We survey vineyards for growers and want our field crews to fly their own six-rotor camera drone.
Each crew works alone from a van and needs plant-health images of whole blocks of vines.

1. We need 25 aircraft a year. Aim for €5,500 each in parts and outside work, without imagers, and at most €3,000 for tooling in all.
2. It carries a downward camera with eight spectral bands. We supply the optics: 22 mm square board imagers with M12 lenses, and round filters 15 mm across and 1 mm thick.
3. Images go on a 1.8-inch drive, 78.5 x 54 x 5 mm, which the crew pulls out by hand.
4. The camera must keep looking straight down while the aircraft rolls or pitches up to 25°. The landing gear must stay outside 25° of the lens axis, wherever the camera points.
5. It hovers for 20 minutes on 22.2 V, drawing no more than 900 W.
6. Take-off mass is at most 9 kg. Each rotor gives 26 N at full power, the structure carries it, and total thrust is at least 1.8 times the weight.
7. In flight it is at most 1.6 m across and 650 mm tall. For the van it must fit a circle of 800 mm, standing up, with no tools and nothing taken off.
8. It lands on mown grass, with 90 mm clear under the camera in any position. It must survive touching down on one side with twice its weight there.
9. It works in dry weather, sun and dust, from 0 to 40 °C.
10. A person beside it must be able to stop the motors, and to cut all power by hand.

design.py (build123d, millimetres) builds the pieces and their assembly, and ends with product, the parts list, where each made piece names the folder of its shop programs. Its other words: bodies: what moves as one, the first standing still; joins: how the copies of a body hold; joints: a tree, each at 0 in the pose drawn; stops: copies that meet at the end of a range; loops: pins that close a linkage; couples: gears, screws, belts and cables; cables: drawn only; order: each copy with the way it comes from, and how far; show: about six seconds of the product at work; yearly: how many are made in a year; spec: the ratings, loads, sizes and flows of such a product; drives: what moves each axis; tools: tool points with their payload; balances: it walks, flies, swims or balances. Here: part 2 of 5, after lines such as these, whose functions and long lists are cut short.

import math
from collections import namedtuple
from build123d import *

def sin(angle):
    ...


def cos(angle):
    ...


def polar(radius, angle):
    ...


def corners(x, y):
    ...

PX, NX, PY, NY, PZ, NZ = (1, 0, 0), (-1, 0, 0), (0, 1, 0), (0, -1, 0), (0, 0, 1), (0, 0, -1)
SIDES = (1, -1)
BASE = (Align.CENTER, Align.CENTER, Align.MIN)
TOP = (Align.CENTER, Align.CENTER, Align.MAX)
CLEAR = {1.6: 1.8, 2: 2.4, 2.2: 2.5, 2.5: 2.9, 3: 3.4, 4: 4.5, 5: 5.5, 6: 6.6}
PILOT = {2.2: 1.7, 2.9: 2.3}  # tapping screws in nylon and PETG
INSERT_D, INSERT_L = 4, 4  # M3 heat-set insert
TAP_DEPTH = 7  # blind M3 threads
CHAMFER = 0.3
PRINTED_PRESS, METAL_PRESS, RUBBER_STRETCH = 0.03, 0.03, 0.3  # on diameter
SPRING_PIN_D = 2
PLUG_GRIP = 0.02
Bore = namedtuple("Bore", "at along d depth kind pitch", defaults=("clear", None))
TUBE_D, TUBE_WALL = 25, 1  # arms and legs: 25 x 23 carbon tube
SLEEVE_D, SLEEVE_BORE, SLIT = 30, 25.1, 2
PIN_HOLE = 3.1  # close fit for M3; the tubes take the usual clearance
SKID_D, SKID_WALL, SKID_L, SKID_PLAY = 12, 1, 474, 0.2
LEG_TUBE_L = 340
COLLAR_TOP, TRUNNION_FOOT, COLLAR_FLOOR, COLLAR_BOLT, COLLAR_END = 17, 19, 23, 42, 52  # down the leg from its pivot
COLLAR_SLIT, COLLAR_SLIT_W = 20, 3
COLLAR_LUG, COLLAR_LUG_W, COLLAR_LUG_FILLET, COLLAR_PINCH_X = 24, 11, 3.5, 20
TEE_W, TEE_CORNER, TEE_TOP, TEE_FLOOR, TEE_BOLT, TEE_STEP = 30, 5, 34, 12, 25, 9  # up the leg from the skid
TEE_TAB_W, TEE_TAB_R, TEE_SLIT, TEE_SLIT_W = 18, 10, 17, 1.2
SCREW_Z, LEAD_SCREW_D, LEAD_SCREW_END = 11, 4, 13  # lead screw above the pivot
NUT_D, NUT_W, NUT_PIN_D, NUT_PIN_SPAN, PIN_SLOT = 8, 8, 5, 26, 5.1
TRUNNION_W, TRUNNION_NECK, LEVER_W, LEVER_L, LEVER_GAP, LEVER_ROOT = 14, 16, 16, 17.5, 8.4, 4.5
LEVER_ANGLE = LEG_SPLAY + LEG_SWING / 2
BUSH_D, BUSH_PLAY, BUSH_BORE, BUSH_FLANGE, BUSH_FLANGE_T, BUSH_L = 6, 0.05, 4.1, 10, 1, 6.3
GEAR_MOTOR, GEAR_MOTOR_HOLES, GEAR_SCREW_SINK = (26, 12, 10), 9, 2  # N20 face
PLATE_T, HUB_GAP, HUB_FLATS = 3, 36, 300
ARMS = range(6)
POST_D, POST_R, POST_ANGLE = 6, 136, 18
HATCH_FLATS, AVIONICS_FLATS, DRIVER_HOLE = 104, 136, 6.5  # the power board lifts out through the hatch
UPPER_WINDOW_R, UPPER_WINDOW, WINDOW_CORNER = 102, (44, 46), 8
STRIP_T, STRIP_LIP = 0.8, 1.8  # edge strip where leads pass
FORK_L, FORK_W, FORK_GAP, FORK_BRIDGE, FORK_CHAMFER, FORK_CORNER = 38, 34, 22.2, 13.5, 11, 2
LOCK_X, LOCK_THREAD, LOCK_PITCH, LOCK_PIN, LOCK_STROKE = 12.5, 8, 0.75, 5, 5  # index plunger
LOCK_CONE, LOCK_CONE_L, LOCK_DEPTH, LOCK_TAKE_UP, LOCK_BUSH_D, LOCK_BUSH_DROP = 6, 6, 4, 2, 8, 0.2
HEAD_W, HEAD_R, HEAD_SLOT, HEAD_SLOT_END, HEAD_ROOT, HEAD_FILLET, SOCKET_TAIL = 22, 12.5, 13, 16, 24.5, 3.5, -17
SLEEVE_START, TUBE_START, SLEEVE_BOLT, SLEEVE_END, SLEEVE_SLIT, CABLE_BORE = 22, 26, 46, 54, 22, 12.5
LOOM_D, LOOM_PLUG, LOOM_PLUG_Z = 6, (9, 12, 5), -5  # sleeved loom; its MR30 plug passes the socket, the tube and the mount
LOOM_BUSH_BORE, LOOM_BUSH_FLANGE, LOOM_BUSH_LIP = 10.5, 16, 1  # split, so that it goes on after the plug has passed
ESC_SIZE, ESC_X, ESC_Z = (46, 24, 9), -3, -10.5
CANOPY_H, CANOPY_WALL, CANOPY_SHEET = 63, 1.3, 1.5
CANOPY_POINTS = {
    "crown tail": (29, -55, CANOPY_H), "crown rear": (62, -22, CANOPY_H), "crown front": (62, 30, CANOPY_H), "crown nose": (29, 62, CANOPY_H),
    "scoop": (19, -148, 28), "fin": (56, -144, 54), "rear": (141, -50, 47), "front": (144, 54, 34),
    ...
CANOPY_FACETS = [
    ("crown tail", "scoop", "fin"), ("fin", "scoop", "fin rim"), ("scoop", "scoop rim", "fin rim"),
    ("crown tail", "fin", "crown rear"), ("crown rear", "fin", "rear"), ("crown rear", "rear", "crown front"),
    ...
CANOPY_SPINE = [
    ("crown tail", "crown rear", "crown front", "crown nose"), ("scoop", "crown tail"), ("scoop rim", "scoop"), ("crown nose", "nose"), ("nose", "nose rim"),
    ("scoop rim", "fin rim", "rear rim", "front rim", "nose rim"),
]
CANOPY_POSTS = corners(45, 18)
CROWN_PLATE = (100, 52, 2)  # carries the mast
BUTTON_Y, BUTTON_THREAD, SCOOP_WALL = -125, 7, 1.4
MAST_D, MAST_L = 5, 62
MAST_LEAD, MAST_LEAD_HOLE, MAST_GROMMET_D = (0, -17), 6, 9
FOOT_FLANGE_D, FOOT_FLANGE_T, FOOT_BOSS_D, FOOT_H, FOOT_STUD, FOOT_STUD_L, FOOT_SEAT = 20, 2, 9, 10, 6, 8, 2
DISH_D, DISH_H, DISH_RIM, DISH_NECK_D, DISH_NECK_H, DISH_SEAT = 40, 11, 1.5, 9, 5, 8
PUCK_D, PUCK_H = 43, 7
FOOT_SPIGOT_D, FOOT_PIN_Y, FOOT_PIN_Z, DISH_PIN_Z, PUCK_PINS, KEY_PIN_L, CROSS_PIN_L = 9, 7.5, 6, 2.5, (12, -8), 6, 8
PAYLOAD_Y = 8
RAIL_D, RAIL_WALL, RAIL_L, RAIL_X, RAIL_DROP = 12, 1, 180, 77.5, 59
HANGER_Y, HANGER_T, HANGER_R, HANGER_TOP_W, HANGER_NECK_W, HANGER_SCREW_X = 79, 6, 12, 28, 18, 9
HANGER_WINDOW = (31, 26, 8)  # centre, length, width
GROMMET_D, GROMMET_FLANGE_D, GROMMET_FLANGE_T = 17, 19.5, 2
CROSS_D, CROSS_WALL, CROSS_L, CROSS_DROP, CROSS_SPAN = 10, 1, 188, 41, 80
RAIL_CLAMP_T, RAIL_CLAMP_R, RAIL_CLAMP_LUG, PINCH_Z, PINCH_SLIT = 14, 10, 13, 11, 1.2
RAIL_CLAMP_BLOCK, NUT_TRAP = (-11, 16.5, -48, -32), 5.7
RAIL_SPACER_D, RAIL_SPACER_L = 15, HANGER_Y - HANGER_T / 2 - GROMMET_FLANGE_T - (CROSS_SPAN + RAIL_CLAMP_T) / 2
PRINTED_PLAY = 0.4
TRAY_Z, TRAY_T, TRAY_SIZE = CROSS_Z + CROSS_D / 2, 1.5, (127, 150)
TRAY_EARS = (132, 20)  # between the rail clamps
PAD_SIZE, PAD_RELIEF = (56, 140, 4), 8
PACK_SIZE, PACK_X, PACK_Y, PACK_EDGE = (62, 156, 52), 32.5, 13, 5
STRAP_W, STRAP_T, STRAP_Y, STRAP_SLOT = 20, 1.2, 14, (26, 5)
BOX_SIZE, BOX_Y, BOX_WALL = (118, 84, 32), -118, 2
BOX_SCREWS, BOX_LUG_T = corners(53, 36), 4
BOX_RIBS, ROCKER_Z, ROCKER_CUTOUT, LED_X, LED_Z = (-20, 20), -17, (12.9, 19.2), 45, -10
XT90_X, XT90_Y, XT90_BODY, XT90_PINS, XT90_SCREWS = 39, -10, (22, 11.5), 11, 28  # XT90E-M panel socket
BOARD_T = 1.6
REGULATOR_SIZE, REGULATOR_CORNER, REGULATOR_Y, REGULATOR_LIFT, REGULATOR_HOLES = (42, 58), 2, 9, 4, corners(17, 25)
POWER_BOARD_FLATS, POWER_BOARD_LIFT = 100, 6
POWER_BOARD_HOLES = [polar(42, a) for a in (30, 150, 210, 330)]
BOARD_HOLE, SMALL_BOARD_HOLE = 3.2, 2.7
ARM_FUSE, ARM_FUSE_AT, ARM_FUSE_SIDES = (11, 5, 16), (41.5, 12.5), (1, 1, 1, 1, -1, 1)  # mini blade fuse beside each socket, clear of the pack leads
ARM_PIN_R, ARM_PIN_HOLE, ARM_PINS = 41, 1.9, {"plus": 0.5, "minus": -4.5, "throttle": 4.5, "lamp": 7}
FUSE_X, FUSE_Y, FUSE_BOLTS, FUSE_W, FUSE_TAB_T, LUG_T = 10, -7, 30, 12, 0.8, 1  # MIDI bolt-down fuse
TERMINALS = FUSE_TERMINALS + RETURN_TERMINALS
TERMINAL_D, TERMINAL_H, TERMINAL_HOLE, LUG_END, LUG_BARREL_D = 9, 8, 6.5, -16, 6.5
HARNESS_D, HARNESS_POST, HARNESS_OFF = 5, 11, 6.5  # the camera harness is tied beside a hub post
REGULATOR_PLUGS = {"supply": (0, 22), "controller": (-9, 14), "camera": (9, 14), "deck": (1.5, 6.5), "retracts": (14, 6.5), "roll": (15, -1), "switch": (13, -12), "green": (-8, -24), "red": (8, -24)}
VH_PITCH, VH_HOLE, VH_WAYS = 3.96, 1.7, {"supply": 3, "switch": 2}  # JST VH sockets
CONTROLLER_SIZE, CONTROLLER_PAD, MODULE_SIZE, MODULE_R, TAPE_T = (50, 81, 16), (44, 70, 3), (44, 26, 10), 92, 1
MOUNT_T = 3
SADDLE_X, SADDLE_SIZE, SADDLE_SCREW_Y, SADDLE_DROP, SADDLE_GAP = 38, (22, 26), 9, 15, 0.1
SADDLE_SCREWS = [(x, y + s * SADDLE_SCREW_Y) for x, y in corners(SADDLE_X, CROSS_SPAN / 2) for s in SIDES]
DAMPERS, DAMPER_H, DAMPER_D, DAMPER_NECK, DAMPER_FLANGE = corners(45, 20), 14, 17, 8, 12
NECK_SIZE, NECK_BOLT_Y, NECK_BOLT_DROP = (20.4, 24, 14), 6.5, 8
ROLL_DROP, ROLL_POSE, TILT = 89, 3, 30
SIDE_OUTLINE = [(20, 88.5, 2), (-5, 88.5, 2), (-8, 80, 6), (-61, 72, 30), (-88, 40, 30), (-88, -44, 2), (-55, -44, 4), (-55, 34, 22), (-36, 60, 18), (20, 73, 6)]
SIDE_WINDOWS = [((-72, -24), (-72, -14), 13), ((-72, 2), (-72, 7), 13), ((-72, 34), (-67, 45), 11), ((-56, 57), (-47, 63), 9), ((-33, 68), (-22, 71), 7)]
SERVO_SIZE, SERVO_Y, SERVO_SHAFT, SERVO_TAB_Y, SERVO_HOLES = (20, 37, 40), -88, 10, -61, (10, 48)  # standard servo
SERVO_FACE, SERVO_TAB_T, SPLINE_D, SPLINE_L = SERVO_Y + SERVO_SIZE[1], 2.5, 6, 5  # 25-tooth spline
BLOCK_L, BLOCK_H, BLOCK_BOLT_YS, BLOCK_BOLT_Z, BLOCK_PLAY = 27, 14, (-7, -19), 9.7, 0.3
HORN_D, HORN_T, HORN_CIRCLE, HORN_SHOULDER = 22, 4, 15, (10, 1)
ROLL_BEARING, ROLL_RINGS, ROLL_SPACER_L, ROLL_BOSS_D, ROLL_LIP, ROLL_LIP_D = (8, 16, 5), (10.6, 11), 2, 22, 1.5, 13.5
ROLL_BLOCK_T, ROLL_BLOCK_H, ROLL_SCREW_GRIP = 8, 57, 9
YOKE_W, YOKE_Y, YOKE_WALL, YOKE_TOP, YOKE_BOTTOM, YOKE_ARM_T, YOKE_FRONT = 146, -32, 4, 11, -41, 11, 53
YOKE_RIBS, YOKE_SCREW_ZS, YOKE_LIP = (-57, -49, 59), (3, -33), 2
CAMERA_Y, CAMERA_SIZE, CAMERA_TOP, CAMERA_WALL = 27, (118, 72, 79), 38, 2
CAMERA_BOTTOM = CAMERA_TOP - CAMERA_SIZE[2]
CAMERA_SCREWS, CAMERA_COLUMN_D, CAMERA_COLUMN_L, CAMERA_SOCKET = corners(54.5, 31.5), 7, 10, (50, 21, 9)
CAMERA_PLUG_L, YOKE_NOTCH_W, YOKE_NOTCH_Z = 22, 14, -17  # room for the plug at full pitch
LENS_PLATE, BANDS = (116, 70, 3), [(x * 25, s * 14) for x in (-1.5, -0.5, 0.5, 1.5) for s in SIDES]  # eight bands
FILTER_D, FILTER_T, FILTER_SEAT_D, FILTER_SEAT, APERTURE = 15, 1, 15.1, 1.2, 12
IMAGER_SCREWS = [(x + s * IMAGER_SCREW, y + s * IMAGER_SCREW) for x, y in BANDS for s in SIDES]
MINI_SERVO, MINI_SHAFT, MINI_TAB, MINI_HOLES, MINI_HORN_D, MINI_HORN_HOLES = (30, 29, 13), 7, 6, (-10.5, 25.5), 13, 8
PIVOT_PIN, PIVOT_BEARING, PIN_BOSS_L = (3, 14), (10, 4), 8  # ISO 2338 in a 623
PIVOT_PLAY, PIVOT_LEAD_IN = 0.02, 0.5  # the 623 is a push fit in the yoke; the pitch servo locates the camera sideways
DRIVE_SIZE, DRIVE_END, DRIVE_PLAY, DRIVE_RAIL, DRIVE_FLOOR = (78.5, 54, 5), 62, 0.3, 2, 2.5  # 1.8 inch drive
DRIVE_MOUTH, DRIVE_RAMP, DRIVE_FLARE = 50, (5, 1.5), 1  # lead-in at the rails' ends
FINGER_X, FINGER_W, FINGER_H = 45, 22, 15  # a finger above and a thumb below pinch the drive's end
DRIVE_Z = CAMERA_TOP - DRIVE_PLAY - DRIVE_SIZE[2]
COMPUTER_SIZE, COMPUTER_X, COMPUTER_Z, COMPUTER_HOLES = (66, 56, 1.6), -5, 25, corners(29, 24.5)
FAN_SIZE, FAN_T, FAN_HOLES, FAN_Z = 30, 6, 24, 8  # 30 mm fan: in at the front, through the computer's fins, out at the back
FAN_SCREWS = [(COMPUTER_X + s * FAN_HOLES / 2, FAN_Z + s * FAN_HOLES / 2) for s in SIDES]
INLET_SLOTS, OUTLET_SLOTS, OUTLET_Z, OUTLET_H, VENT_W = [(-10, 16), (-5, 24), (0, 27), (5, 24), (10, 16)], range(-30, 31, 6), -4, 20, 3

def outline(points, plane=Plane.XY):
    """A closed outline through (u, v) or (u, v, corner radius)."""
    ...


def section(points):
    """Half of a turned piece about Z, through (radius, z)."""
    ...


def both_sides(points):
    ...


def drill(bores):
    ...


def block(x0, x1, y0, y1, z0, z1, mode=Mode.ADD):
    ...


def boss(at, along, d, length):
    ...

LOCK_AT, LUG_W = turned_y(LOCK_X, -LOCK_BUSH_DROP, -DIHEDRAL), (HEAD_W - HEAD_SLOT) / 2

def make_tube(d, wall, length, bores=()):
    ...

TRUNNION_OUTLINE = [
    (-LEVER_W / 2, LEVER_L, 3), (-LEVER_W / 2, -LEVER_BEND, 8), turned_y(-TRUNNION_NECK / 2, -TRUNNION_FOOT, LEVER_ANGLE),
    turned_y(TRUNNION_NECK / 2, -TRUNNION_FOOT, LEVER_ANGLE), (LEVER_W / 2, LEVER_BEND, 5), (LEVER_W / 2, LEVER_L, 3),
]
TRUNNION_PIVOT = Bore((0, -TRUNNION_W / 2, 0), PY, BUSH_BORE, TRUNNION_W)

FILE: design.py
TRUNNION_FOOT_HOLE = Bore((TRUNNION_FOOT * sin(LEVER_ANGLE), 0, -TRUNNION_FOOT * cos(LEVER_ANGLE)), (-sin(LEVER_ANGLE), 0, cos(LEVER_ANGLE)), 5, 10, "blind")


def make_trunnion():
    with BuildPart() as trunnion:
        extrude(outline(TRUNNION_OUTLINE, Plane.XZ), amount=TRUNNION_W / 2, both=True)
        block(-LEVER_L, LEVER_L, -LEVER_GAP / 2, LEVER_GAP / 2, LEVER_ROOT, LEVER_L, Mode.SUBTRACT)
        with BuildSketch(Plane.XZ):
            SlotCenterPoint((0, LEVER_L), (0, SCREW_Z - 0.5), PIN_SLOT)
        extrude(amount=TRUNNION_W, both=True, mode=Mode.SUBTRACT)
        drill([TRUNNION_PIVOT, TRUNNION_FOOT_HOLE])
    return trunnion.part


NUT_HALF = [(NUT_PIN_D / 2 - CHAMFER, NUT_PIN_SPAN / 2), (NUT_PIN_D / 2, NUT_PIN_SPAN / 2 - CHAMFER), (NUT_PIN_D / 2, NUT_W / 2), (NUT_D / 2, NUT_W / 2)]
NUT_THREAD = Bore((NUT_D / 2, 0, 0), NX, LEAD_SCREW_D, NUT_D, "tap")


def make_retract_nut():
    with BuildPart() as nut:
        revolve(section([(0, NUT_PIN_SPAN / 2), *NUT_HALF, *[(r, -z) for r, z in reversed(NUT_HALF)], (0, -NUT_PIN_SPAN / 2)]), Axis.Z)
        drill([NUT_THREAD])
    return nut.part


BUSH_R = (BUSH_D - BUSH_PLAY) / 2
BUSH_OUTSIDE = [(BUSH_R - CHAMFER, BUSH_L), (BUSH_R, BUSH_L - CHAMFER), (BUSH_R, 0), (BUSH_FLANGE / 2, 0), (BUSH_FLANGE / 2, -BUSH_FLANGE_T)]


def make_pivot_bush():
    with BuildPart() as bush:
        revolve(section([(BUSH_BORE / 2, BUSH_L), *BUSH_OUTSIDE, (BUSH_BORE / 2, -BUSH_FLANGE_T)]), Axis.Z)
    return bush.part


COLLAR_GROOVE = TRUNNION_W + 0.1
COLLAR_BOLT_HOLE = Bore((0, -SLEEVE_D / 2, -COLLAR_BOLT), PY, PIN_HOLE, SLEEVE_D)
COLLAR_PINCH_HOLE = Bore((COLLAR_PINCH_X, -COLLAR_LUG_W / 2, -COLLAR_BOLT), PY, CLEAR[3], COLLAR_LUG_W)


def collar_plan():
    with BuildSketch(Plane.XY.offset(-COLLAR_END)) as plan:
        Circle(SLEEVE_D / 2)
        Rectangle(COLLAR_LUG, COLLAR_LUG_W, align=(Align.MIN, Align.CENTER))
        fillet(plan.vertices().filter_by_position(Axis.X, 1, SLEEVE_D / 2), COLLAR_LUG_FILLET)
        fillet(plan.vertices().group_by(Axis.X)[-1], 1.5)
    return plan.sketch.face()


def make_leg_collar():
    with BuildPart() as collar:
        revolve(section([(0, -COLLAR_TOP), (SLEEVE_D / 2 - 1, -COLLAR_TOP), (SLEEVE_D / 2, -COLLAR_TOP - 1), (SLEEVE_D / 2, COLLAR_SLIT - COLLAR_END), (0, COLLAR_SLIT - COLLAR_END)]), Axis.Z)
        extrude(collar_plan(), amount=COLLAR_SLIT, dir=PZ)
        revolve(section([
            (0, -COLLAR_END), (SLEEVE_BORE / 2 + 0.5, -COLLAR_END), (SLEEVE_BORE / 2, 0.5 - COLLAR_END), (SLEEVE_BORE / 2, -COLLAR_FLOOR), (CLEAR[5] / 2, -COLLAR_FLOOR), (CLEAR[5] / 2, 0), (0, 0),
        ]), Axis.Z, mode=Mode.SUBTRACT)
        block(-SLEEVE_D, SLEEVE_D, -COLLAR_GROOVE / 2, COLLAR_GROOVE / 2, -TRUNNION_FOOT, 0, Mode.SUBTRACT)
        with BuildSketch(Plane.YZ):
            with Locations((0, -COLLAR_END)):
                SlotOverall(2 * (COLLAR_SLIT + COLLAR_SLIT_W), COLLAR_SLIT_W, rotation=90)
        extrude(amount=SLEEVE_D, mode=Mode.SUBTRACT)
        drill([COLLAR_BOLT_HOLE, COLLAR_PINCH_HOLE])
    return collar.part


LEG_TUBE_HOLES = [Bore((-TUBE_D / 2, 0, TEE_BOLT - TEE_FLOOR), PX, CLEAR[3], TUBE_D), Bore((0, -TUBE_D / 2, LEG_TUBE_L - COLLAR_BOLT + COLLAR_FLOOR), PY, CLEAR[3], TUBE_D)]


def make_leg_tube():
    return make_tube(TUBE_D, TUBE_WALL, LEG_TUBE_L, LEG_TUBE_HOLES)


TEE_PLAN = [p for x, y in corners(TEE_W / 2, TEE_W / 2) for p in [(x, y - math.copysign(TEE_CORNER, y), 3), (x - math.copysign(TEE_CORNER, x), y, 3)][::1 if x * y > 0 else -1]]
TEE_TAB = [(-TEE_W / 2, TEE_STEP), (-TEE_TAB_R + 1, -TEE_TAB_R, TEE_TAB_R), (TEE_TAB_R - 1, -TEE_TAB_R, TEE_TAB_R), (TEE_W / 2, TEE_STEP)]
TEE_SKID_HOLE = Bore((0, -TEE_TAB_W / 2, 0), PY, SKID_D + SKID_PLAY, TEE_TAB_W)
TEE_BOLT_HOLE = Bore((-TEE_W / 2, 0, TEE_BOLT), PX, PIN_HOLE, TEE_W)


def make_tee():
    with BuildPart() as tee:
        extrude(outline(TEE_PLAN, Plane.XY.offset(TEE_STEP)), amount=TEE_TOP - TEE_STEP)
        extrude(outline(TEE_TAB, Plane.XZ), amount=TEE_TAB_W / 2, both=True)
        drill([Bore((0, 0, TEE_TOP), NZ, SLEEVE_BORE, TEE_TOP - TEE_FLOOR)])
        chamfer(tee.edges().group_by(Axis.Z)[-1], CHAMFER)
        block(-TEE_SLIT_W / 2, TEE_SLIT_W / 2, -TEE_W, TEE_W, TEE_TOP - TEE_SLIT, TEE_TOP, Mode.SUBTRACT)
        drill([TEE_SKID_HOLE, TEE_BOLT_HOLE])
    return tee.part


def make_skid():
    return make_tube(SKID_D, SKID_WALL, SKID_L)


# ================================================================ Canopy and mast
def canopy_form(wall=0.0):
    """The faceted body, that much inside the canopy's skin."""
    shrink = 1 - wall / HUB_FLATS

    def corner(name, side):
        x, y, z = CANOPY_POINTS[name]
        return (side * shrink * x, shrink * y, z - wall)

    loops = [[corner(n, s) for n in facet] for facet in CANOPY_FACETS for s in SIDES]
    loops += [[*(corner(n, 1) for n in run), *(corner(n, -1) for n in reversed(run))] for run in CANOPY_SPINE]
    return Solid(Shell([Face(Wire.make_polygon(loop)) for loop in loops])).fix()


SCOOP_SLOPE = math.degrees(math.atan2(CANOPY_H - CANOPY_POINTS["scoop"][2], CANOPY_POINTS["crown tail"][1] - CANOPY_POINTS["scoop"][1]))
BUTTON_AT = (0, BUTTON_Y, CANOPY_H + (BUTTON_Y - CANOPY_POINTS["crown tail"][1]) * sin(SCOOP_SLOPE) / cos(SCOOP_SLOPE))
CANOPY_HOLES = [
    *[Bore((x, y, CANOPY_H), NZ, CLEAR[3], 3) for x, y in CANOPY_POSTS], Bore((*MAST_LEAD, CANOPY_H), NZ, MAST_LEAD_HOLE, 3),
    Bore((0, 0, CANOPY_H), NZ, FOOT_SPIGOT_D + 0.5, 3), Bore((0, FOOT_PIN_Y, CANOPY_H), NZ, CLEAR[SPRING_PIN_D], 3),
    Bore(BUTTON_AT, (0, sin(SCOOP_SLOPE), -cos(SCOOP_SLOPE)), BUTTON_THREAD + 0.2, 3),
]


def make_canopy():
    with BuildPart() as canopy:
        add(canopy_form())
        add(canopy_form(CANOPY_WALL), mode=Mode.SUBTRACT)
        drill(CANOPY_HOLES)
    return canopy.part


def make_crown_plate():
    with BuildPart() as plate:
        with BuildSketch():
            RectangleRounded(*CROWN_PLATE[:2], 5)
            Circle(CLEAR[FOOT_STUD] / 2, mode=Mode.SUBTRACT)
            with Locations((0, FOOT_PIN_Y)):
                Circle(SPRING_PIN_D / 2 + 0.1, mode=Mode.SUBTRACT)
            with Locations(MAST_LEAD):
                Circle(MAST_GROMMET_D / 2 + 0.5, mode=Mode.SUBTRACT)
            with Locations(*CANOPY_POSTS):
                Circle(CLEAR[3] / 2, mode=Mode.SUBTRACT)
        extrude(amount=CROWN_PLATE[2])
    return plate.part


MAST_SEAT_D = MAST_D + 0.1
FOOT_OUTSIDE = [(FOOT_BOSS_D / 2 - 0.5, FOOT_H), (FOOT_BOSS_D / 2, FOOT_H - 0.5), (FOOT_BOSS_D / 2, FOOT_FLANGE_T), (FOOT_FLANGE_D / 2, FOOT_FLANGE_T)]
FOOT_UNDERSIDE = [  # the spigot seats on the crown plate, so the nut doesn't load the canopy
    (FOOT_STUD / 2 - 0.7, -FOOT_STUD_L), (FOOT_STUD / 2, 0.7 - FOOT_STUD_L), (FOOT_STUD / 2, -CANOPY_WALL), (FOOT_SPIGOT_D / 2, -CANOPY_WALL), (FOOT_SPIGOT_D / 2, 0), (FOOT_FLANGE_D / 2, 0),
]
FOOT_PIN_HOLES = [Bore((FOOT_BOSS_D / 2, 0, FOOT_PIN_Z), NX, SPRING_PIN_D, FOOT_BOSS_D), Bore((0, FOOT_PIN_Y, FOOT_FLANGE_T), NZ, SPRING_PIN_D, FOOT_FLANGE_T)]
MAST_PIN_HOLES = [Bore((MAST_D / 2, 0, z), NX, SPRING_PIN_D, MAST_D) for z in (FOOT_PIN_Z - FOOT_SEAT, MAST_L - DISH_SEAT + DISH_PIN_Z)]
DISH_PIN_HOLES = [Bore((DISH_NECK_D / 2, 0, DISH_PIN_Z), NX, SPRING_PIN_D, DISH_NECK_D), *[Bore((0, y, DISH_H), NZ, SPRING_PIN_D, DISH_H - DISH_NECK_H) for y in PUCK_PINS]]


def make_mast_foot():
    with BuildPart() as foot:
        revolve(section([(0, FOOT_H), *FOOT_OUTSIDE, *reversed(FOOT_UNDERSIDE), (0, -FOOT_STUD_L)]), Axis.Z)
        drill([Bore((0, 0, FOOT_H), NZ, MAST_SEAT_D, FOOT_H - FOOT_SEAT), *FOOT_PIN_HOLES])
    return foot.part


def make_mast():
    with BuildPart() as mast:
        Cylinder(MAST_D / 2, MAST_L, align=BASE)
        drill(MAST_PIN_HOLES)
    return mast.part


DISH_OUTSIDE = [(DISH_NECK_D / 2 - 0.5, 0), (DISH_NECK_D / 2, 0.5), (DISH_NECK_D / 2, DISH_NECK_H), (DISH_D / 2, DISH_H - DISH_RIM), (DISH_D / 2, DISH_H)]


def make_mast_dish():
    with BuildPart() as dish:
        revolve(section([(0, 0), *DISH_OUTSIDE, (0, DISH_H)]), Axis.Z)
        drill([Bore((0, 0, 0), PZ, MAST_SEAT_D, DISH_SEAT), *DISH_PIN_HOLES])
    return dish.part


# ================================================================ Rails and tray
HANGER_HOLES = [Bore((s * HANGER_SCREW_X, 0, RAIL_DROP), NZ, 3, TAP_DEPTH, "blind") for s in SIDES]


def make_rail_hanger():
    with BuildPart() as hanger:
        with BuildSketch(Plane.XZ) as side:
            half = [(HANGER_NECK_W / 2, 0), (HANGER_NECK_W / 2, RAIL_DROP - 22), (HANGER_TOP_W / 2, RAIL_DROP - 11), (HANGER_TOP_W / 2, RAIL_DROP)]
            Polygon(*half, *[(-x, z) for x, z in reversed(half)], align=None)
            Circle(HANGER_R)
            fillet(side.vertices().filter_by_position(Axis.Y, 1, RAIL_DROP - 1), 6)
            Circle(GROMMET_D / 2, mode=Mode.SUBTRACT)
            with Locations((0, HANGER_WINDOW[0])):
                SlotOverall(*HANGER_WINDOW[1:], rotation=90, mode=Mode.SUBTRACT)
        extrude(amount=HANGER_T / 2, both=True)
        drill(HANGER_HOLES)
    return hanger.part


def make_rail():
    return make_tube(RAIL_D, RAIL_WALL, RAIL_L)


def make_rail_spacer():
    return make_tube(RAIL_SPACER_D, (RAIL_SPACER_D - RAIL_D - PRINTED_PLAY) / 2, RAIL_SPACER_L)


CROSS_HOLES = [Bore((CROSS_D / 2, 0, CROSS_L / 2 + s * RAIL_X), NX, CLEAR[3], CROSS_D) for s in SIDES]


def make_cross_tube():
    return make_tube(CROSS_D, CROSS_WALL, CROSS_L, CROSS_HOLES)


def make_rail_clamp():
    x0, x1, z0, z1 = RAIL_CLAMP_BLOCK
    with BuildPart() as clamp:
        with BuildSketch(Plane.XZ):
            Circle(RAIL_CLAMP_R)
            Rectangle(2 * RAIL_CLAMP_R, -z1, align=(Align.CENTER, Align.MAX))
            RectangleRounded(RAIL_CLAMP_LUG, PINCH_Z + 5, 2, align=(Align.CENTER, Align.MIN))
            with Locations((x0, z0)):
                RectangleRounded(x1 - x0, z1 - z0, 0.9, align=(Align.MIN, Align.MIN))
            with Locations((0, z1)):
                Rectangle(NUT_TRAP, RAIL_CLAMP_R, align=(Align.CENTER, Align.MIN), mode=Mode.SUBTRACT)
            with Locations((0, z1 + 3)):
                RectangleRounded(12, -z1 - RAIL_CLAMP_R - 4, 2, align=(Align.CENTER, Align.MIN), mode=Mode.SUBTRACT)
            Circle(RAIL_D / 2, mode=Mode.SUBTRACT)
            Rectangle(PINCH_SLIT, 2 * PINCH_Z, align=(Align.CENTER, Align.MIN), mode=Mode.SUBTRACT)
        extrude(amount=RAIL_CLAMP_T / 2, both=True)
        drill([Bore((x0, 0, -CROSS_DROP), PX, CROSS_D + PRINTED_PLAY, x1 - x0), Bore((0, 0, z0), PZ, CLEAR[3], z1 - z0), Bore((-RAIL_CLAMP_R, 0, PINCH_Z), PX, CLEAR[3], 2 * RAIL_CLAMP_R)])
    return clamp.part


def make_battery_tray():
    with BuildPart() as tray:
        with BuildSketch() as plan:
            RectangleRounded(*TRAY_SIZE, WINDOW_CORNER)
            with GridLocations(0, CROSS_SPAN, 1, 2):
                Rectangle(*TRAY_EARS)
            fillet(plan.vertices().filter_by_position(Axis.Y, -CROSS_SPAN / 2 - TRAY_EARS[1], CROSS_SPAN / 2 + TRAY_EARS[1]).filter_by(lambda v: abs(v.X) < TRAY_EARS[0] / 2), 2.2)
            with GridLocations(0, 2 * STRAP_Y + 2, 1, 2):
                SlotOverall(*STRAP_SLOT, rotation=90, mode=Mode.SUBTRACT)
            with Locations(*SADDLE_SCREWS):
                Circle(CLEAR[3] / 2, mode=Mode.SUBTRACT)
        extrude(amount=TRAY_T)
    return tray.part


def make_battery_pad():
    with BuildPart() as pad:
        with BuildSketch():
            RectangleRounded(*PAD_SIZE[:2], 3)
            with Locations(*[(x - PACK_X, y) for x, y in SADDLE_SCREWS if x > 0]):
                Circle(PAD_RELIEF / 2, mode=Mode.SUBTRACT)
        extrude(amount=PAD_SIZE[2])
    return pad.part


# ================================================================ Power box and boards
BOX_FACE, BOX_FLOOR = -BOX_SIZE[1] / 2, -BOX_SIZE[2]


def make_power_box():
    with BuildPart() as box:
        with BuildSketch():
            RectangleRounded(*BOX_SIZE[:2], 2)
        extrude(amount=BOX_FLOOR)
        offset(amount=-BOX_WALL + 0.01, openings=box.faces().sort_by(Axis.Z)[-1])
        for x, y in BOX_SCREWS:
            block(x - math.copysign(4, x), x + math.copysign(5, x), y - math.copysign(4, y), y + math.copysign(5, y), -BOX_LUG_T, 0)
        for x in BOX_RIBS:
            block(x - 1.5, x + 1.5, BOX_FACE - 1.5, BOX_FACE + 1, BOX_FLOOR, 0)
        for x, y in REGULATOR_HOLES:
            boss((x, REGULATOR_Y + y, BOX_FLOOR + 1), PZ, 6, BOX_WALL + REGULATOR_LIFT - 1)
        with Locations((0, BOX_FACE, ROCKER_Z)):
            Box(ROCKER_CUTOUT[0], 3 * BOX_WALL, ROCKER_CUTOUT[1], mode=Mode.SUBTRACT)
        with Locations(*[(s * XT90_X, XT90_Y, BOX_FLOOR) for s in SIDES]):
            Box(XT90_BODY[0] + 0.4, XT90_BODY[1] + 0.4, 3 * BOX_WALL, mode=Mode.SUBTRACT)
        with Locations(*[(s * x, 18, BOX_FLOOR) for s in SIDES for x in (30, 37, 44, 51)]):  # vents
            Box(2.5, 20, 3 * BOX_WALL, mode=Mode.SUBTRACT)
        drill([
            *[Bore((x, y, 0), NZ, CLEAR[3], BOX_LUG_T) for x, y in BOX_SCREWS], *[Bore((x, y, BOX_FLOOR), PZ, DRIVER_HOLE, BOX_WALL) for x, y in BOX_SCREWS],
            *[Bore((s * LED_X, BOX_FACE, LED_Z), PY, 5.1, BOX_WALL) for s in SIDES],
            *[Bore((x, REGULATOR_Y + y, BOX_FLOOR), PZ, PILOT[2.2], 8) for x, y in REGULATOR_HOLES],
            *[Bore((s * XT90_X + t * XT90_SCREWS / 2, XT90_Y, BOX_FLOOR), PZ, CLEAR[2.5], BOX_WALL) for s in SIDES for t in SIDES],
        ])
    return box.part


def make_regulator_board():
    with BuildPart() as board:
        with BuildSketch():
            RectangleRounded(*REGULATOR_SIZE, REGULATOR_CORNER)
            with Locations(*REGULATOR_HOLES):
                Circle(SMALL_BOARD_HOLE / 2, mode=Mode.SUBTRACT)
            for name, ways in VH_WAYS.items():
                with Locations(REGULATOR_PLUGS[name]), GridLocations(VH_PITCH, 0, ways, 1):
                    Circle(VH_HOLE / 2, mode=Mode.SUBTRACT)
        extrude(amount=BOARD_T)
    return board.part


def make_power_board():
    with BuildPart() as board:
        with BuildSketch():
            RegularPolygon(POWER_BOARD_FLATS / 2, 12, major_radius=False, rotation=15)
            with Locations(*POWER_BOARD_HOLES):
                Circle(BOARD_HOLE / 2, mode=Mode.SUBTRACT)
            with Locations(*TERMINALS):
                Circle(TERMINAL_HOLE / 2, mode=Mode.SUBTRACT)
            with PolarLocations(ARM_PIN_R, len(ARMS)), Locations((0, ARM_PINS["plus"]), (0, ARM_PINS["minus"])):
                Circle(ARM_PIN_HOLE / 2, mode=Mode.SUBTRACT)
        extrude(amount=BOARD_T)
    return board.part


def make_pad(length, width, thick):
    with BuildPart() as pad:
        with BuildSketch():
            RectangleRounded(length, width, 3)
        extrude(amount=thick)
    return pad.part


def make_controller_pad():
    return make_pad(*CONTROLLER_PAD)


# ================================================================ Camera mount
def make_saddle_plate():
    height = SADDLE_DROP + CROSS_D / 2 - SADDLE_GAP
    reach, wide = CROSS_SPAN / 2 + SADDLE_SIZE[1] / 2, SADDLE_X + SADDLE_SIZE[0] / 2
    with BuildPart() as plate:
        half = [(wide + 1, reach + 1, 3), (wide + 11, DAMPERS[0][1] + 6, 10)]
        extrude(outline([*both_sides(half), *[(-x, -y, r) for x, y, r in both_sides(half)]]), amount=MOUNT_T)
        with BuildSketch():
            RectangleRounded(44, 76, 10)
            with Locations(*DAMPERS):
                Circle(DAMPER_NECK / 2)
        extrude(amount=MOUNT_T, mode=Mode.SUBTRACT)
        with BuildSketch():
            with Locations(*corners(SADDLE_X, CROSS_SPAN / 2)):
                RectangleRounded(*SADDLE_SIZE, 2)
        extrude(amount=height)
        with BuildSketch(Plane.YZ):
            with Locations(*[(s * CROSS_SPAN / 2, SADDLE_DROP + CROSS_D / 2) for s in SIDES]):
                SlotCenterToCenter(CROSS_D, CROSS_D, rotation=90)
        extrude(amount=2 * wide, both=True, mode=Mode.SUBTRACT)
        drill([Bore((x, y, height), NZ, INSERT_D, 6.5) for x, y in SADDLE_SCREWS])
    return plate.part


def make_damper_plate():
    x, y = DAMPERS[0]
    with BuildPart() as plate:
        with BuildSketch():
            RectangleRounded(2 * x + 20, 2 * y + 20, 10)
            with GridLocations(x + 6, 0, 2, 1):
                RectangleRounded(16, 30, 5, mode=Mode.SUBTRACT)
            with Locations(*DAMPERS):
                Circle(DAMPER_NECK / 2, mode=Mode.SUBTRACT)
        extrude(amount=MOUNT_T)
        Box(*NECK_SIZE, align=TOP)
        drill([Bore((-NECK_SIZE[0] / 2, s * NECK_BOLT_Y, -NECK_BOLT_DROP), PX, CLEAR[3], NECK_SIZE[0]) for s in SIDES])
    return plate.part


BLOCK_ZS = {1: SERVO_SHAFT + BLOCK_PLAY, -1: SERVO_SHAFT - SERVO_SIZE[2] - BLOCK_PLAY}
BLOCK_SCREW_Z = (SERVO_HOLES[1] - SERVO_SIZE[2]) / 2 - BLOCK_PLAY
SIDE_BOLTS = [*[(SERVO_TAB_Y + y, BLOCK_ZS[s] + s * BLOCK_BOLT_Z) for s in SIDES for y in BLOCK_BOLT_YS], *[(PAYLOAD_Y + s * NECK_BOLT_Y, ROLL_DROP - NECK_BOLT_DROP) for s in SIDES]]


def make_bracket_side():
    with BuildPart() as side:
        with BuildSketch():
            add(outline(SIDE_OUTLINE))
            for a, b, width in SIDE_WINDOWS:
                SlotCenterPoint(((a[0] + b[0]) / 2, (a[1] + b[1]) / 2), b, width, mode=Mode.SUBTRACT)
            with Locations(*SIDE_BOLTS):
                Circle(CLEAR[3] / 2, mode=Mode.SUBTRACT)
        extrude(amount=MOUNT_T)
    return side.part


def make_servo_block():
    half = NECK_SIZE[0] / 2
    with BuildPart() as spacer:
        block(-half, half, -BLOCK_L, 0, 0, BLOCK_H)
        block(-3, 3, -BLOCK_L, 4 - BLOCK_L, 0, BLOCK_H, Mode.SUBTRACT)  # way for the servo's lead
        drill([*[Bore((-half, y, BLOCK_BOLT_Z), PX, CLEAR[3], 2 * half) for y in BLOCK_BOLT_YS], *[Bore((s * SERVO_HOLES[0] / 2, 0, BLOCK_SCREW_Z), NY, PILOT[2.9], 9) for s in SIDES]])
    return spacer.part


SERVO_MIDDLE, SERVO_TAB_FRONT = SERVO_SHAFT - SERVO_SIZE[2] / 2, SERVO_TAB_Y + SERVO_TAB_T
SERVO_SCREWS = [(x, SERVO_MIDDLE + z) for x, z in corners(SERVO_HOLES[0] / 2, SERVO_HOLES[1] / 2)]
ROLL_SEAT = Bore((0, YOKE_Y - HORN_T - HORN_SHOULDER[1], 0), NY, ROLL_BEARING[1] - PRINTED_PRESS, 2 * ROLL_BEARING[2] + ROLL_SPACER_L)
ROLL_FRONT, ROLL_BACK = ROLL_SEAT.at[1], ROLL_SEAT.at[1] - ROLL_SEAT.depth - ROLL_LIP


def make_bearing_block():
    half = SERVO_SIZE[0] / 2
    with BuildPart() as housing:
        block(-half, half, SERVO_TAB_FRONT, ROLL_BACK + ROLL_BLOCK_T, SERVO_MIDDLE - ROLL_BLOCK_H / 2, SERVO_MIDDLE + ROLL_BLOCK_H / 2)
        block(-half, half, SERVO_TAB_FRONT, ROLL_BACK, BLOCK_ZS[-1], BLOCK_ZS[1], Mode.SUBTRACT)
        boss(ROLL_SEAT.at, NY, ROLL_BOSS_D, ROLL_FRONT - ROLL_BACK)
        drill([ROLL_SEAT, ROLL_SEAT._replace(d=ROLL_LIP_D, depth=ROLL_FRONT - ROLL_BACK)])
        chamfer(housing.edges().group_by(Axis.Y)[-1].sort_by(SortBy.RADIUS)[0], CHAMFER)
        drill([bore for x, z in SERVO_SCREWS for bore in (Bore((x, SERVO_TAB_FRONT, z), PY, 3.2, ROLL_SCREW_GRIP), Bore((x, SERVO_TAB_FRONT + ROLL_SCREW_GRIP, z), PY, 6, ROLL_BLOCK_T))])
    return housing.part


def make_bearing_spacer():
    return make_tube(ROLL_BEARING[1] - PRINTED_PLAY, (ROLL_BEARING[1] - PRINTED_PLAY - ROLL_LIP_D) / 2, ROLL_SPACER_L)


YOKE_INNER = YOKE_W / 2 - YOKE_ARM_T
YOKE_SCREW_X = YOKE_W / 2 - YOKE_ARM_T / 2
HORN_SCREWS = [polar(HORN_CIRCLE / 2, 90 * i) for i in range(4)]
PIVOT_SEAT = Bore((-YOKE_INNER, CAMERA_Y, 0), NX, PIVOT_BEARING[0] + PIVOT_PLAY, PIVOT_BEARING[1])


def yoke_arm_side(x):
    return outline([(YOKE_Y + YOKE_WALL, YOKE_BOTTOM), (YOKE_FRONT, YOKE_BOTTOM, 3), (YOKE_FRONT, YOKE_TOP, 3), (YOKE_Y + YOKE_WALL, YOKE_TOP)], Plane.YZ.offset(x))


def yoke_arm_pocket(x):
    """Lightens an arm from its inner side."""
    rear, low, high = YOKE_Y + YOKE_WALL + 12, YOKE_BOTTOM + 3, YOKE_TOP - 3
    return outline([(rear, low, 3), (YOKE_FRONT - 3, low, 3), (YOKE_FRONT - 3, -11, 3), (CAMERA_Y - 11, -11, 5), (CAMERA_Y - 11, high, 3), (rear, high, 3)], Plane.YZ.offset(x))


def make_yoke():
    with BuildPart() as yoke:
        block(-YOKE_W / 2, YOKE_W / 2, YOKE_Y, YOKE_Y + YOKE_WALL, YOKE_BOTTOM, YOKE_TOP)
        extrude(yoke_arm_side(-YOKE_W / 2), amount=YOKE_ARM_T)
        extrude(yoke_arm_pocket(-YOKE_INNER), amount=2.5 - YOKE_ARM_T, mode=Mode.SUBTRACT)
        with BuildSketch(Plane.XZ.offset(-YOKE_Y)):
            with Locations((CAMERA_SOCKET[0], YOKE_TOP)):
                RectangleRounded(YOKE_NOTCH_W, 2 * (YOKE_TOP - YOKE_NOTCH_Z), 6)
        extrude(amount=-YOKE_WALL, mode=Mode.SUBTRACT)
        block(-YOKE_W / 2, YOKE_W / 2, YOKE_Y - YOKE_LIP, YOKE_Y, YOKE_BOTTOM, YOKE_BOTTOM + YOKE_LIP)
        block(-YOKE_W / 2 - YOKE_LIP, -YOKE_W / 2, YOKE_Y - YOKE_LIP, YOKE_FRONT - 3, YOKE_BOTTOM, YOKE_BOTTOM + YOKE_LIP)
        for x in YOKE_RIBS:
            block(x - 1, x + 1, YOKE_Y - 1, YOKE_Y, YOKE_BOTTOM, YOKE_TOP)
        drill([
            PIVOT_SEAT, PIVOT_SEAT._replace(d=7.5, depth=PIVOT_SEAT.depth + 2), Bore((0, YOKE_Y, 0), PY, 6, YOKE_WALL),
            *[Bore((x, YOKE_Y, z), PY, CLEAR[3], YOKE_WALL) for x, z in HORN_SCREWS], *[Bore((YOKE_SCREW_X, YOKE_Y, z), PY, 3.2, YOKE_WALL) for z in YOKE_SCREW_ZS],
        ])
        chamfer(yoke.edges().filter_by(GeomType.CIRCLE).sort_by_distance(PIVOT_SEAT.at)[0], PIVOT_LEAD_IN)
    return yoke.part


def make_yoke_arm():
    with BuildPart() as arm:
        extrude(yoke_arm_side(YOKE_INNER), amount=YOKE_ARM_T)
        extrude(yoke_arm_pocket(YOKE_INNER), amount=YOKE_ARM_T - 2.5, mode=Mode.SUBTRACT)
        block(YOKE_W / 2, YOKE_W / 2 + YOKE_LIP, YOKE_Y + YOKE_WALL, YOKE_FRONT - 3, YOKE_BOTTOM, YOKE_BOTTOM + YOKE_LIP)
        drill([
            Bore((YOKE_W / 2, CAMERA_Y, 0), NX, 15, YOKE_ARM_T - 3), *[Bore((YOKE_INNER, CAMERA_Y + s * MINI_HORN_HOLES / 2, 0), PX, CLEAR[2], 3) for s in SIDES],
            *[Bore((YOKE_SCREW_X, YOKE_Y + YOKE_WALL, z), PY, PILOT[2.9], 10.5) for z in YOKE_SCREW_ZS],
        ])
    return arm.part


CAMERA_X, CAMERA_BACK = CAMERA_SIZE[0] / 2, -CAMERA_SIZE[1] / 2
CAMERA_INNER = CAMERA_X - CAMERA_WALL
CAMERA_PIN_HOLE = Bore((-YOKE_INNER, 0, 0), PX, PIVOT_PIN[0] - PRINTED_PRESS, YOKE_INNER - CAMERA_X + PIN_BOSS_L, "ream")

def make_camera_case():
    with BuildPart() as case:
        with BuildSketch(Plane.XY.offset(CAMERA_BOTTOM)):
            RectangleRounded(*CAMERA_SIZE[:2], 2)
            Rectangle(2 * CAMERA_INNER, CAMERA_SIZE[1] - 2 * CAMERA_WALL, mode=Mode.SUBTRACT)
        extrude(amount=CAMERA_SIZE[2])
        for x, y in CAMERA_SCREWS:
            boss((x, y, CAMERA_TOP), NZ, CAMERA_COLUMN_D, CAMERA_COLUMN_L)
            boss((x, y, CAMERA_BOTTOM), PZ, CAMERA_COLUMN_D, CAMERA_COLUMN_L)
        boss((-CAMERA_X, 0, 0), PX, 10, PIN_BOSS_L)
        boss((-CAMERA_X, 0, 0), NX, 5, YOKE_INNER - CAMERA_X)
        for y in MINI_HOLES:
            boss((CAMERA_X, y, 0), NX, 6, CAMERA_WALL + MINI_TAB)
        block(CAMERA_INNER - 1, CAMERA_X, -DRIVE_SIZE[1] / 2 - DRIVE_PLAY, DRIVE_SIZE[1] / 2 + DRIVE_PLAY, DRIVE_Z - DRIVE_PLAY, CAMERA_TOP, Mode.SUBTRACT)
        block(FINGER_X - CAMERA_WALL, CAMERA_X, -FINGER_W / 2 - CAMERA_WALL, FINGER_W / 2 + CAMERA_WALL, DRIVE_Z - FINGER_H - CAMERA_WALL, DRIVE_Z - DRIVE_FLOOR)
        block(FINGER_X, CAMERA_X, -FINGER_W / 2, FINGER_W / 2, DRIVE_Z - FINGER_H, CAMERA_TOP, Mode.SUBTRACT)
        for x, height in INLET_SLOTS:
            with Locations((COMPUTER_X + x, -CAMERA_BACK, FAN_Z)):
                Box(VENT_W, 3 * CAMERA_WALL, height, mode=Mode.SUBTRACT)
        with Locations(*[(x, CAMERA_BACK, OUTLET_Z) for x in OUTLET_SLOTS]):
            Box(VENT_W, 3 * CAMERA_WALL, OUTLET_H, mode=Mode.SUBTRACT)
        drill([
            *[Bore((x, -CAMERA_BACK, z), NY, CLEAR[2.5], CAMERA_WALL) for x, z in FAN_SCREWS],
            CAMERA_PIN_HOLE, Bore((CAMERA_X, 0, 0), NX, MINI_HORN_D + 1, CAMERA_WALL),
            *[Bore((CAMERA_X, y, 0), NX, PILOT[2.2], CAMERA_WALL + MINI_TAB) for y in MINI_HOLES],
            *[Bore((-CAMERA_X, y, 0), PX, 4.5, CAMERA_WALL) for y in MINI_HOLES],  # way for the driver
            Bore((CAMERA_SOCKET[0], CAMERA_BACK, CAMERA_SOCKET[1]), PY, CAMERA_SOCKET[2] + 0.3, CAMERA_WALL),
            *[Bore((x, y, z), way, PILOT[2.2], 8) for x, y in CAMERA_SCREWS for z, way in ((CAMERA_TOP, NZ), (CAMERA_BOTTOM, PZ))],
        ])
    return case.part


DRIVE_START = DRIVE_END - DRIVE_SIZE[0]
DRIVE_PAD = (20, 12, 2)
DRIVE_PAD_X, DRIVE_PAD_SEAT = 20, 1.1


def make_camera_lid():
    half, floor = DRIVE_SIZE[1] / 2 + DRIVE_PLAY, DRIVE_Z - DRIVE_FLOOR
    with BuildPart() as lid:
        with BuildSketch(Plane.XY.offset(CAMERA_TOP)):
            RectangleRounded(*CAMERA_SIZE[:2], 2)
            with Locations(*CAMERA_SCREWS):
                Circle(CLEAR[2.2] / 2, mode=Mode.SUBTRACT)
            with Locations((CAMERA_X, 0)):
                RectangleRounded(2 * (CAMERA_X - FINGER_X), FINGER_W, 6, mode=Mode.SUBTRACT)
        extrude(amount=CAMERA_WALL)
        block(COMPUTER_X - COMPUTER_SIZE[0] / 2, DRIVE_MOUTH, -half - DRIVE_RAIL, half + DRIVE_RAIL, floor, CAMERA_TOP)
        block(-CAMERA_X, CAMERA_X, -half, half, DRIVE_Z, CAMERA_TOP, Mode.SUBTRACT)
        block(-CAMERA_X, CAMERA_X, 7 - half, half - 7, floor, CAMERA_TOP, Mode.SUBTRACT)
        loft([
            outline([(-wide, low), (wide, low), (wide, CAMERA_TOP), (-wide, CAMERA_TOP)], Plane.YZ.offset(x))
            for x, wide, low in ((DRIVE_MOUTH - DRIVE_RAMP[0], half, DRIVE_Z), (DRIVE_MOUTH, half + DRIVE_FLARE, DRIVE_Z - DRIVE_RAMP[1]))
        ], ruled=True, mode=Mode.SUBTRACT)
        with Locations((DRIVE_PAD_X, 0, CAMERA_TOP)):
            Box(DRIVE_PAD[0] + 1, DRIVE_PAD[1] + 1, DRIVE_PAD_SEAT, align=BASE, mode=Mode.SUBTRACT)
        for x, y in COMPUTER_HOLES:
            boss((COMPUTER_X + x, y, floor), NZ, 5.5, floor - COMPUTER_Z - COMPUTER_SIZE[2])
        drill([Bore((COMPUTER_X + x, y, COMPUTER_Z), PZ, PILOT[2.2], DRIVE_Z - COMPUTER_Z) for x, y in COMPUTER_HOLES])
    return lid.part


def make_drive_pad():
    return make_pad(*DRIVE_PAD)


def make_lens_plate():
    with BuildPart() as plate:
        with BuildSketch():
            RectangleRounded(*LENS_PLATE[:2], 3)
            with Locations(*IMAGER_SCREWS):
                Circle(CLEAR[2] / 2, mode=Mode.SUBTRACT)
            with Locations(*CAMERA_SCREWS):
                Circle(CLEAR[2.2] / 2, mode=Mode.SUBTRACT)
        extrude(amount=LENS_PLATE[2])
        drill([Bore((x, y, 0), PZ, d, depth) for x, y in BANDS for d, depth in ((APERTURE, LENS_PLATE[2]), (FILTER_SEAT_D, FILTER_SEAT))])
    return plate.part


# ================================================================ Standard parts
def make_turned(points):
    with BuildPart() as part:
        revolve(section(points), Axis.Z)
    return part.part


def make_ring(bore, outside, height):
    return make_turned([(bore / 2, 0), (outside / 2, 0), (outside / 2, height), (bore / 2, height)])


def make_screw(d, length, head, key, shoulder=()):
    with BuildPart() as screw:
        height = head[-1][1]
        revolve(section([(0, -length), (0.38 * d, -length), (d / 2, 0.12 * d - length), *(shoulder or [(d / 2, 0)]), *head, (0, height)]), Axis.Z)
        with BuildSketch(Plane.XY.offset(height)):
            RegularPolygon(key / 2, 6, major_radius=False)
        extrude(amount=-0.55 * height, mode=Mode.SUBTRACT)
    return screw.part


def make_cap_screw(d, length):
    head, key = {1.6: (3, 1.5), 2: (3.8, 1.5), 3: (5.5, 2.5), 4: (7, 3), 5: (8.5, 4)}[d]
    return make_screw(d, length, [(head / 2, 0), (head / 2, 0.9 * d), (0.45 * head, d)], key)


def make_button_screw(d, length):
    head, height, key = {2.5: (4.7, 1.4, 1.5), 3: (5.7, 1.65, 2), 4: (7.6, 2.2, 2.5), 5: (9.5, 2.75, 3)}[d]
    return make_screw(d, length, [(head / 2, 0), (head / 2, 0.15 * height), (0.42 * head, 0.55 * height), (0.22 * head, height)], key)


def make_shoulder_screw(d, shoulder, thread_d, thread_l):
    head, height, key = {4: (7, 3, 2), 5: (9, 4, 2.5)}[d]
    r = d / 2 - 0.02
    return make_screw(thread_d, shoulder + thread_l, [(head / 2, 0), (head / 2, 0.9 * height), (0.45 * head, height)], key, [(thread_d / 2, -shoulder), (r, -shoulder), (r, 0)])


def make_tapping_screw(d, length):
    head, height = {2.2: (4.2, 1.8), 2.9: (5.5, 2.4)}[d]
    with BuildPart() as screw:
        revolve(section([(0, -length), (0.1 * d, -length), (d / 2, 0.8 * d - length), (d / 2, 0), (head / 2, 0), (head / 2, 0.58 * height), (head / 3, height), (0, height)]), Axis.Z)
        with BuildSketch(Plane.XY.offset(height)):
            Rectangle(0.55 * head, 0.5)
            Rectangle(0.5, 0.55 * head)
        extrude(amount=-height / 2, mode=Mode.SUBTRACT)
    return screw.part


def make_nut(d, flats, height, collar=0.0):
    with BuildPart() as nut:
        with BuildSketch():
            RegularPolygon(flats / 2, 6, major_radius=False)
        extrude(amount=height)
        if collar:
            Cylinder(0.47 * flats, height + collar, align=BASE)
        Cylinder(d / 2, height + collar, align=BASE, mode=Mode.SUBTRACT)
    return nut.part


def make_spring_pin(length):
    r = (SPRING_PIN_D + METAL_PRESS) / 2
    return make_turned([(r - 0.4, 0), (r - 0.2, 0), (r, CHAMFER), (r, length - CHAMFER), (r - 0.2, length), (r - 0.4, length)])


# ================================================================ Bought units
PLUNGER_L = 10  # outside the fork
PLUNGER_TIP = -(FORK_W - HEAD_W) / 2 - LOCK_DEPTH


def make_plunger_body():
    with BuildPart() as body:
        with BuildSketch():
            RegularPolygon(5, 6, major_radius=False)
        extrude(amount=PLUNGER_L)
        Cylinder(LOCK_THREAD / 2, 5, align=TOP)
        Cylinder(LOCK_PIN / 2 + 0.03, 3 * PLUNGER_L, mode=Mode.SUBTRACT)
    return body.part


def cone_radius(from_tip):
    return LOCK_PIN / 2 - (LOCK_CONE_L - from_tip) * sin(LOCK_CONE) / cos(LOCK_CONE)


def make_plunger_pin():
    knob = PLUNGER_L + LOCK_TAKE_UP
    return make_turned([
        (0, PLUNGER_TIP), (cone_radius(0), PLUNGER_TIP, 0.4), (LOCK_PIN / 2, PLUNGER_TIP + LOCK_CONE_L), (LOCK_PIN / 2, knob), (4, knob), (4, knob + 3), (6, knob + 5), (6, knob + 8, 1), (0, knob + 8),
    ])


def make_lock_bush():
    r = LOCK_BUSH_D / 2
    return make_turned([(cone_radius(LOCK_DEPTH) + LOCK_BUSH_DROP, 0), (r, 0), (r, CHAMFER - LUG_W), (r - CHAMFER, -LUG_W), (cone_radius(LOCK_DEPTH - LUG_W) + LOCK_BUSH_DROP, -LUG_W)])


def make_speed_controller():
    with BuildPart() as controller:
        add(make_module(*ESC_SIZE, 0.8))
        with BuildSketch(Plane.YZ.offset(-ESC_SIZE[0] / 2)):
            with Locations((0, LOOM_PLUG_Z - ESC_Z)):
                SlotOverall(LOOM_PLUG[1] - 1.6, LOOM_PLUG[2] - 1.6)
        extrude(amount=5, mode=Mode.SUBTRACT)
    return controller.part


def make_loom_plug():
    length, width, height = LOOM_PLUG
    with BuildPart() as plug:
        with BuildSketch(Plane.YZ):
            SlotOverall(width, height)
        extrude(amount=-length)
        with BuildSketch(Plane.YZ):
            SlotOverall(width - 1.6 + 2 * PLUG_GRIP, height - 1.6 + 2 * PLUG_GRIP)
        extrude(amount=5)
    return plug.part


def make_loom_bush():
    bore, r, mouth, back = LOOM_BUSH_BORE / 2, CABLE_BORE / 2 + PLUG_GRIP, HEAD_SLOT_END - TUBE_START - LOOM_BUSH_LIP, LOOM_BUSH_LIP
    with BuildPart() as bush:
        revolve(section([(bore, mouth, 0.6), (r, mouth, CHAMFER), (r, 0), (LOOM_BUSH_FLANGE / 2, 0), (LOOM_BUSH_FLANGE / 2, back), (bore, back, 0.6)]), Axis.Z)
        block(-LOOM_BUSH_FLANGE, 0, -0.2, 0.2, mouth, back, Mode.SUBTRACT)
    return bush.part


def make_satellite_receiver():
    with BuildPart() as puck:
        revolve(section([(0, 0), (PUCK_D / 2, 0, 1), (PUCK_D / 2, PUCK_H - 2, 3), (PUCK_D / 4, PUCK_H), (0, PUCK_H)]), Axis.Z)
        drill([Bore((0, y, 0), PZ, SPRING_PIN_D + 0.1, KEY_PIN_L / 2 + 0.5) for y in PUCK_PINS])
    return puck.part


def make_module(length, width, height, edge=1.5):
    with BuildPart() as module:
        Box(length, width, height, align=BASE)
        fillet(module.edges().filter_by(Axis.Z), 2 * edge)
        chamfer(module.edges().group_by(Axis.Z)[-1], edge / 2)
    return module.part


def make_cable_tie():
    with BuildPart() as tie:
        with BuildSketch(Plane.YZ):
            Circle(TUBE_D / 2 + 1)
            with Locations((0, -TUBE_D / 2 - 2)):
                RectangleRounded(5.5, 6, 1.5)
            Circle(TUBE_D / 2, mode=Mode.SUBTRACT)
            with Locations((0, -TUBE_D / 2 - 1.8)):
                Circle(1.2, mode=Mode.SUBTRACT)
        extrude(amount=1.25, both=True)
    return tie.part


def make_harness_tie():
    with BuildPart() as tie:
        Cylinder(POST_D / 2 + 1, 2.5)
        boss((-HARNESS_OFF, -1.25, 0), PY, HARNESS_D + 2, 2.5)
        drill([Bore((0, 0, -HARNESS_D), PZ, POST_D, 2 * HARNESS_D), Bore((-HARNESS_OFF, -2, 0), PY, HARNESS_D, 4)])
    return tie.part


def make_edge_strip(length, width):
    with BuildPart() as strip:
        for by, low, high, mode in ((STRIP_LIP, -STRIP_T, PLATE_T + STRIP_T, Mode.ADD), (-STRIP_T, -STRIP_T, PLATE_T + STRIP_T, Mode.SUBTRACT)):
            with BuildSketch(Plane.XY.offset(low)):
                RectangleRounded(length + 2 * by, width + 2 * by, WINDOW_CORNER + by)
            extrude(amount=high - low, mode=mode)
        with BuildSketch():
            Rectangle(2 * length, 2 * width)
            RectangleRounded(length, width, WINDOW_CORNER, mode=Mode.SUBTRACT)
        extrude(amount=PLATE_T, mode=Mode.SUBTRACT)
    return strip.part


def make_mast_grommet():
    t = CANOPY_WALL / 2
    return make_turned(both_sides([(1.5, t + 1.5), (MAST_GROMMET_D / 2, t + 1.5, 1), (MAST_GROMMET_D / 2, t), (MAST_LEAD_HOLE / 2, t)]))


def make_pack_fuse():
    with BuildPart() as fuse:
        with BuildSketch():
            SlotOverall(FUSE_BOLTS + 11, FUSE_W - 1, rotation=90)
            with GridLocations(0, FUSE_BOLTS, 1, 2):
                Circle(CLEAR[5] / 2, mode=Mode.SUBTRACT)
        extrude(amount=FUSE_TAB_T)
        Box(FUSE_W, 16, 8)
    return fuse.part


def make_arm_fuse():
    """A blade fuse in its board clips"""
    length, width, height = ARM_FUSE
    with BuildPart() as fuse:
        Box(length - 1, width, 7, align=BASE)
        Box(length, width - 1, height, align=BASE)
    return fuse.part


def make_ring_lug():
    with BuildPart() as lug:
        Cylinder(5, LUG_T, align=BASE)
        block(-2.5, 2.5, LUG_END / 2, 0, 0, LUG_T)
        boss((0, LUG_END, LUG_BARREL_D / 2), PY, LUG_BARREL_D, 9)
        drill([Bore((0, 0, 0), PZ, CLEAR[5], LUG_T)])
    return lug.part


def make_gear_motor():
    length, width, height = GEAR_MOTOR
    with BuildPart() as motor:
        block(-9, 0, -width / 2, width / 2, -height / 2, height / 2)
        with BuildSketch(Plane.YZ):
            Circle(width / 2)
            Rectangle(width, height, mode=Mode.INTERSECT)
        extrude(amount=-length)
        boss((0, 0, 0), PX, 4, 0.7)
        drill([Bore((1, 0, 0), NX, 3.05, 7), *[Bore((0, s * GEAR_MOTOR_HOLES / 2, 0), NX, 1.6, 3) for s in SIDES]])
    return motor.part
